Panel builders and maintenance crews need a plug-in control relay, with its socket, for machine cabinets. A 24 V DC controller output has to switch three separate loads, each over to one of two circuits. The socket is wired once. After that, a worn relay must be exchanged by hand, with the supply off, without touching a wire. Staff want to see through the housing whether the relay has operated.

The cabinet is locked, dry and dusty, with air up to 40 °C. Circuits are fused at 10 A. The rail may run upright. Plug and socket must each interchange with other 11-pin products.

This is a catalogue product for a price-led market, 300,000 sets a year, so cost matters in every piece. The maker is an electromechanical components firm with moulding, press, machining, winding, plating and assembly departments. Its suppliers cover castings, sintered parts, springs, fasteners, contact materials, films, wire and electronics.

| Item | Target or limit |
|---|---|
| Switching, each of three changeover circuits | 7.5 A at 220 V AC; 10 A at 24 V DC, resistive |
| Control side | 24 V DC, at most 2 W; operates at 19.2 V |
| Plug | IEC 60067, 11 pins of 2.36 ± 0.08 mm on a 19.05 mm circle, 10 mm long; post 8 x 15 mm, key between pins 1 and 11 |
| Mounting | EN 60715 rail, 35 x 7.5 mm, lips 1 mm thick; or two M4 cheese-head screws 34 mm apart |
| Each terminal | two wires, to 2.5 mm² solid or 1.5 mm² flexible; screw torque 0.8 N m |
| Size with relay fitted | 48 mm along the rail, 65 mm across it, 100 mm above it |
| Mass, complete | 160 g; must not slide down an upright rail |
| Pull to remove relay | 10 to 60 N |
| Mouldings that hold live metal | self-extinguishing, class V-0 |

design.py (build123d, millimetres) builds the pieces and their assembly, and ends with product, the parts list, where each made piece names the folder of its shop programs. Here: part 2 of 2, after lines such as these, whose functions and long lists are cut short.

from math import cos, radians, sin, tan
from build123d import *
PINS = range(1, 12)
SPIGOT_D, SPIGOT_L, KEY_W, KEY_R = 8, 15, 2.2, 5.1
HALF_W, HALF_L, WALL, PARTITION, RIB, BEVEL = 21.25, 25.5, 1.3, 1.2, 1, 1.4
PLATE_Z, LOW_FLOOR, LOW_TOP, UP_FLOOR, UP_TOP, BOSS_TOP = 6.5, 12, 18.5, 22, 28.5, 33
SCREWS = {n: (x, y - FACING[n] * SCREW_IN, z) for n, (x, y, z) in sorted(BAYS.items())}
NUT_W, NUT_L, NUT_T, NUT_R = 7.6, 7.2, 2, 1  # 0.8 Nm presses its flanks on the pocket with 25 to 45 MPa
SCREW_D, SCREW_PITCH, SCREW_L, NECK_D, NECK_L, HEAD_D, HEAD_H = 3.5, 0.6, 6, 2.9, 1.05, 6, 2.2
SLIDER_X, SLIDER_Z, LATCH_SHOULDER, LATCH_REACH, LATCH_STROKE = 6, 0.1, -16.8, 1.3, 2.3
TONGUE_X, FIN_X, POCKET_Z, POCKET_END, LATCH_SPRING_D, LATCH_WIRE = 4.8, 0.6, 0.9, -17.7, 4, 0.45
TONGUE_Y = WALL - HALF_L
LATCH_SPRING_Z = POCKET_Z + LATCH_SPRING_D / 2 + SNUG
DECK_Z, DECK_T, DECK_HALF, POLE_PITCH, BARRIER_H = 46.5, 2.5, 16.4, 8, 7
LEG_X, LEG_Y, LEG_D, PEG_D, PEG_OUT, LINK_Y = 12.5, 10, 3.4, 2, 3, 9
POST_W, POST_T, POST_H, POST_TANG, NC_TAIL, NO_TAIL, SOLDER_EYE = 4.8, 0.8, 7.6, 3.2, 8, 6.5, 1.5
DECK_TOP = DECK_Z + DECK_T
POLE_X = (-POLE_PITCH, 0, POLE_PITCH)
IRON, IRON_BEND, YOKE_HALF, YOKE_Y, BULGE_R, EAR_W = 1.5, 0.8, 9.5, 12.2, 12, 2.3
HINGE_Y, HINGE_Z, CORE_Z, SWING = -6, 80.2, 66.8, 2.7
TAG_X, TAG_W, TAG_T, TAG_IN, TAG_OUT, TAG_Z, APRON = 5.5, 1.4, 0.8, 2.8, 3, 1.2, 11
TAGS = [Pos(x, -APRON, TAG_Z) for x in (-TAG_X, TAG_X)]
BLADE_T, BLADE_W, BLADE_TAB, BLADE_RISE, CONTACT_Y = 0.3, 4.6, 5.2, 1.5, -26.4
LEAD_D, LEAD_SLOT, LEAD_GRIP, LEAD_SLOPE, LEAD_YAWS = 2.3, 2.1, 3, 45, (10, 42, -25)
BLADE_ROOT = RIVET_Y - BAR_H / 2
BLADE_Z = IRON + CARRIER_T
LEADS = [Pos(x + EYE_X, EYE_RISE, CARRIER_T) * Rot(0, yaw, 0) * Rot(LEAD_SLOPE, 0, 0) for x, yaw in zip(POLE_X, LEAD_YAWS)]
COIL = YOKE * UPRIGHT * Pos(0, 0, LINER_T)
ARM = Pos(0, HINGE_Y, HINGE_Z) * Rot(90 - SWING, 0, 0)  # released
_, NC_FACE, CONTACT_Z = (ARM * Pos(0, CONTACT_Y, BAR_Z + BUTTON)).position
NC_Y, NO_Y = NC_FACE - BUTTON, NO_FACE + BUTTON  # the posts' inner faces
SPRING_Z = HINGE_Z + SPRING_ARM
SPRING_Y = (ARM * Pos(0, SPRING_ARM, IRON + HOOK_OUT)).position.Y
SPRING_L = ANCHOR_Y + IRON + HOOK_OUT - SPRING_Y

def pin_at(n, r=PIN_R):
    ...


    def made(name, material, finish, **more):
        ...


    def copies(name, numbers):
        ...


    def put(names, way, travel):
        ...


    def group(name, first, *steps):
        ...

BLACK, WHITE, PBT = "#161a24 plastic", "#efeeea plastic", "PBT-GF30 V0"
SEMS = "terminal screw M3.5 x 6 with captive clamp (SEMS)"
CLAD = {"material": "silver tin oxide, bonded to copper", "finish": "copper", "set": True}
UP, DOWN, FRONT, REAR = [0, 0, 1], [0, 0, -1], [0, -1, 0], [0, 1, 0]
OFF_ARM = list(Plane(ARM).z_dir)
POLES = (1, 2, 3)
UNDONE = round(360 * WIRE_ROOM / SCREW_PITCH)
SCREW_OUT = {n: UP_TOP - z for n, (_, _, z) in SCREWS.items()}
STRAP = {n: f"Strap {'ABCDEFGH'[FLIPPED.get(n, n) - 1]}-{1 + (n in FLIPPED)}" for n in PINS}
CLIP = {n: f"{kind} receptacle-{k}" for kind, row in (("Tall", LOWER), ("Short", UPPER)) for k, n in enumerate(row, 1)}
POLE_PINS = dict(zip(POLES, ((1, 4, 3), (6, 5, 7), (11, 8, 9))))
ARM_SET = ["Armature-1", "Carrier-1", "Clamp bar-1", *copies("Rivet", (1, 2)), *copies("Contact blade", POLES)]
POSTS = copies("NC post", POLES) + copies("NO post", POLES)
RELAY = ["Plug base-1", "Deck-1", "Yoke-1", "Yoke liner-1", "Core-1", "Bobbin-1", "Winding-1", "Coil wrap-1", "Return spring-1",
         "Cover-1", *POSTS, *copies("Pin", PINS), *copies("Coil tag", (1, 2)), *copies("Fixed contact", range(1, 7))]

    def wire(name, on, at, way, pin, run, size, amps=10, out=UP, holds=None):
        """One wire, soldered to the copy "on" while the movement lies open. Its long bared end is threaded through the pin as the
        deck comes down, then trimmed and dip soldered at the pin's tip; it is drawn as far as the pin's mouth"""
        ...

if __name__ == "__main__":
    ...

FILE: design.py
    def lead(k, run, out):
        slot = Plane(ARM * Pos(0, 0, IRON) * LEADS[k - 1])
        grip = {"by": "Carrier-1", "at": list(slot.origin - slot.z_dir * LEAD_GRIP), "along": list(-slot.z_dir)}
        return wire(f"Common {k}", f"Contact blade-{k}", slot.origin + slot.z_dir, -slot.z_dir, POLE_PINS[k][0], [LEAD_GRIP, "slot", *run],
                    "AWG18 silicone white", out=out, holds={"slot": grip})

    def link(kind, k, y, tail, pin, length):
        eye = (POLE_X[k - 1], y, DECK_TOP - tail + POST_TANG / 2)
        way = (Vector(*pin_at(pin), -2.3) - Vector(eye[:2])).normalized()
        return wire(f"{kind} {k}", f"{kind} post-{k}", eye, way, pin, [length], "AWG18 PTFE white", out=list(Vector(UP) - way / 5))

    # AWG18 bears 16 A in silicone and 11.7 A in PTFE; a pole carries 10 A at most
    HARNESSES = [
        lead(1, [66, [-11.5, -4, 85.5], [-13.4, 1, 82], [-13.8, 3, 70], [-13, 3, 57], [-11, 3, 48], [-6, 6, 42]], [-0.25, -0.35, 1]),
        lead(2, [70, [-7, -4, 84], [-12, -2, 80.5], [-13.8, -1, 74], [-13.8, -1, 62], [-11, -1, 48], [-3, -4, 43]], [0, 0.3, 1]),
        lead(3, [67, [10.5, -4, 84], [13, 1.5, 79], [13.8, 5, 69], [13.5, 4, 58], [11, 2, 48], [6, 6, 42]], [0.25, -0.35, 1]),
        *[link("NC", k, NC_Y, NC_TAIL, POLE_PINS[k][1], length) for k, length in zip(POLES, (11.5, 9.3, 11.5))],
        *[link("NO", k, NO_Y + POST_T, NO_TAIL, POLE_PINS[k][2], length) for k, length in zip(POLES, (12.5, 8.5, 12.5))],
        *[wire(f"Coil {k}", f"Coil tag-{k}", (COIL * tag_at * Pos(0, -TAG_OUT)).position, [0, -0.4, -1], pin,
               [18, [tag_at.position.X, LINK_Y, DECK_Z + 1]], "AWG26 PTFE white", 0.07) for k, tag_at, pin in zip((1, 2), TAGS, (2, 10))],
    ]
    SWITCHING = [{"move": {"armature": angle}, "seconds": 0.4} for angle in (SWING, 0)]

    product = {
        "name": "11-pin plug-in relay with rail socket",
        "yearly": 300000,
        "pieces": {
            **made("Socket body", "PC V0", BLACK), **made("Socket plate", "PC V0", BLACK),
            **made("Latch", "acetal (POM)", "#eebd1c plastic"), **made("Latch spring", "stainless steel 304", "stainless steel"),
            **{k: v for c in "ABCDEFGH" for k, v in made(f"Strap {c}", "brass C260", "nickel").items()},
            **made("Tall receptacle", "phosphor bronze", "nickel", flexible=True, set=True),
            **made("Short receptacle", "phosphor bronze", "nickel", flexible=True, set=True),
            **made("Nut", "mild steel S235", "nickel",
                   threads=[{"male": False, "d": SCREW_D, "pitch": SCREW_PITCH, "from": [0, 0, 0], "to": [0, 0, NUT_T]}]),
            "Terminal screw": {"bought": SEMS, "material": "mild steel S235", "finish": "nickel", "grams": 0.8,
                               "threads": [{"male": True, "d": SCREW_D, "pitch": SCREW_PITCH, "from": [0, 0, -NECK_L], "to": [0, 0, -SCREW_L]}]},
            "Wire clamp": {"bought": SEMS, "material": "mild steel S235", "finish": "nickel", "grams": 0.24},
            **made("Plug base", PBT, WHITE), **made("Deck", PBT, WHITE, set=True), **made("Bobbin", PBT, WHITE),
            **made("Carrier", PBT, WHITE), **made("Clamp bar", PBT, WHITE), **made("Cover", "PC V0", "clear"),
            **made("Pin", "brass C260", "nickel", set=True), **made("Coil tag", "brass C260", "tin"),
            **made("NC post", "brass C260", "nickel", set=True), **made("NO post", "brass C260", "nickel", set=True),
            "Fixed contact": {"bought": "bimetal contact rivet 4 x 0.8, shank 2 x 1.5, AgSnO2 on copper, 10 A", "grams": 0.13, **CLAD},
            "Moving contact": {"bought": "trimetal contact rivet 4 x 0.8, shank 2 x 3.1, AgSnO2 at both ends, 10 A", "grams": 0.17, **CLAD},
            **made("Contact blade", "phosphor bronze", "silver", flexible=True), **made("Yoke liner", "polyester film", "clear"),
            **made("Yoke", "steel DC01", "nickel", set=True), **made("Armature", "steel DC01", "copper"),
            **made("Core", "cold-heading steel C10C", "nickel", set=True),
            **made("Winding", "copper winding", "copper"), **made("Coil wrap", "insulation winding", "#dcdce6 plastic"),
            **made("Return spring", "stainless steel 304", "stainless steel"),
            "Rivet": {"bought": "semi-tubular rivet 2 x 9, oval head, steel", "material": "mild steel S235", "finish": "nickel",
                      "grams": 0.23, "set": True},
        },
        "bodies": {"socket": ["Socket body-1"], "latch": ["Latch-1"], "relay": RELAY, "armature": ARM_SET,
                   **{f"contact {k}": [f"Moving contact-{k}"] for k in POLES},
                   **{f"screw {n}": [f"Terminal screw-{n}"] for n in PINS}, **{f"clamp {n}": [f"Wire clamp-{n}"] for n in PINS}},
        "joins": [
            ["Socket plate-1", "Socket body-1", "snap"], ["Cover-1", "Plug base-1", "snap"], ["Deck-1", "Plug base-1", "stake"],
            *[[CLIP[n], STRAP[n], "stake"] for n in PINS], *[[f"Pin-{n}", "Plug base-1", "stake"] for n in PINS],
            *[[post, "Deck-1", "stake"] for post in POSTS],
            *[[f"Fixed contact-{k}", post, "stake"] for k, post in enumerate(POSTS, 1)],
            *[[f"Moving contact-{k}", f"Contact blade-{k}", "stake"] for k in POLES],
            *[[f"Rivet-{k}", "Armature-1", "stake"] for k in (1, 2)],
            ["Yoke-1", "Deck-1", "stake"], ["Core-1", "Yoke-1", "stake"],
            ["Winding-1", "Bobbin-1", "linked"], ["Coil wrap-1", "Winding-1", "glue"],
            *[[other, f"Coil tag-{k}", how] for k in (1, 2) for other, how in (("Bobbin-1", "overmould"), ("Winding-1", "solder"))],
        ],
        "joints": [
            {"name": "plug", "type": "slide", "on": "socket", "moves": "relay", "at": [0, 0, BOSS_TOP], "axis": UP,
             "range": [0, SPIGOT_L + 5], "comes_out": True, "holds_by": [CLIP[1], "Pin-1"]},  # all eleven grip, 30 N together
            {"name": "armature", "type": "hinge", "on": "relay", "moves": "armature", "at": [0, HINGE_Y, HINGE_Z], "axis": [1, 0, 0], "range": [0, SWING]},
            *[{"name": f"blade {k}", "type": "hinge", "on": "armature", "moves": f"contact {k}", "flexes": f"Contact blade-{k}",
               "at": list((ARM * Pos(x, BLADE_ROOT, BLADE_Z + BLADE_T / 2)).position), "axis": [-1, 0, 0], "range": [0, 2]}
              for k, x in zip(POLES, POLE_X)],
            {"name": "latch", "type": "slide", "on": "socket", "moves": "latch", "at": [0, -HALF_L, LATCH_SPRING_Z], "axis": FRONT, "range": [0, LATCH_STROKE]},
            *[{"name": f"screw {n}", "type": "screw", "on": "socket", "moves": f"screw {n}", "at": SCREWS[n], "axis": UP,
               "pitch": SCREW_PITCH, "range": [0, round(360 * SCREW_OUT[n] / SCREW_PITCH)], "comes_out": True} for n in PINS],
            *[{"name": f"clamp {n}", "type": "slide", "on": "socket", "moves": f"clamp {n}", "at": SCREWS[n], "axis": UP,
               "range": [0, SCREW_OUT[n]], "comes_out": True} for n in PINS],
        ],
        "couples": [{"follows": f"clamp {n}", "drive": f"screw {n}", "ratio": SCREW_PITCH / 360,
                     "between": [f"Wire clamp-{n}", f"Terminal screw-{n}"]} for n in PINS],
        "followers": [{"joint": f"blade {k}", "between": [f"Moving contact-{k}", f"Fixed contact-{k + 3}"], "toward": -1} for k in POLES],
        "stops": [{"joint": "plug", "at": 0, "between": ["Plug base-1", "Socket body-1"]},
                  {"joint": "armature", "at": 0, "between": ["Moving contact-2", "Fixed contact-2"]},  # and both other NC pairs
                  {"joint": "armature", "at": SWING, "between": ["Armature-1", "Core-1"]},
                  {"joint": "latch", "at": 0, "between": ["Latch-1", "Socket plate-1"]},
                  {"joint": "latch", "at": LATCH_STROKE, "between": ["Latch-1", "Socket body-1"]}],
        "springs": [{"copy": "Return spring-1", "from": ["armature", [0, SPRING_Y, SPRING_Z]], "to": ["relay", [0, SPRING_Y + SPRING_L, SPRING_Z]]},
                    {"copy": "Latch spring-1", "from": ["socket", [0, TONGUE_Y, LATCH_SPRING_Z]], "to": ["latch", [0, POCKET_END, LATCH_SPRING_Z]]}],
        "harnesses": HARNESSES,
        "order": [
            *[group(f"terminal {n}", STRAP[n], put(CLIP[n], UP, 5)) for n in PINS],
            group("foot", "Latch-1", put("Latch spring-1", UP, 6), put("Socket plate-1", REAR, 15)),
            {"put": ["Socket body-1"]},  # filled upside down: straps and nuts drop into their pockets
            *[put(f"@terminal {n}", DOWN, 35) for n in PINS],
            put(copies("Nut", PINS), DOWN, 35),
            put("@foot", DOWN, 25),
            *[put([f"Terminal screw-{n}", f"Wire clamp-{n}"], UP, 25) for n in PINS],
            group("magnet", copies("Coil tag", (1, 2)), put("Bobbin-1", UP, 6),  # moulded over the tags
                  {"put": ["Winding-1"], "in_place": "wound"}, {"put": ["Coil wrap-1"], "in_place": "wound"},
                  put("Core-1", FRONT, 25), put("Yoke liner-1", REAR, 25), put("Yoke-1", REAR, 25)),
            *[group(f"post {k}", post, put(f"Fixed contact-{k}", REAR if k < 4 else FRONT, 4)) for k, post in enumerate(POSTS, 1)],
            *[group(f"pole {k}", f"Contact blade-{k}", put(f"Moving contact-{k}", FRONT, 4)) for k in POLES],
            group("armature set", "Armature-1", put("Carrier-1", OFF_ARM, 5), *[put(f"@pole {k}", OFF_ARM, 5) for k in POLES],
                  put("Clamp bar-1", OFF_ARM, 8), put(copies("Rivet", (1, 2)), OFF_ARM, 12)),
            group("movement", "Deck-1", *[put(f"@post {k}", UP, 18) for k in range(1, 7)], put("@magnet", UP, 15),
                  {**put("@armature set", UP, 40), "turn": {"at": [0, HINGE_Y, CONTACT_Z], "axis": [1, 0, 0], "angle": 7}},
                  put("Return spring-1", UP, 8)),
            group("relay", "Plug base-1", put(copies("Pin", PINS), UP, 25), put("@movement", UP, 15), put("Cover-1", UP, 55)),
            put("@relay", UP, 20),
        ],
        "show": [*SWITCHING, {"move": {"plug": SPIGOT_L + 5}, "seconds": 1},
                 {"move": {"latch": LATCH_STROKE, "screw 8": UNDONE}, "seconds": 1}, {"move": {"latch": 0, "screw 8": 0}, "seconds": 1},
                 {"move": {"plug": 0}, "seconds": 1}, *SWITCHING, *SWITCHING],
        "spec": {"mates": [["Socket plate-1", "DIN foot"], ["Plug base-1", "relay 11 pin"], ["Socket body-1", "relay socket 11", [0, 0, BOSS_TOP], UP]],
                 "swap": {"pull": UP, "grip": "Cover-1", "release": "plug", "live": False, "tools": False},
                 # 7.5 A at 220 V AC, 10 A at 24 V DC. Open terminals, for a cabinet; the fault current holds behind the installation's 10 A fuse
                 "volts": 220, "amps": 7.5, "hz": 50, "ka": 1, "watts_lost": 3.8, "ip": 0, "grams": 140},
    }
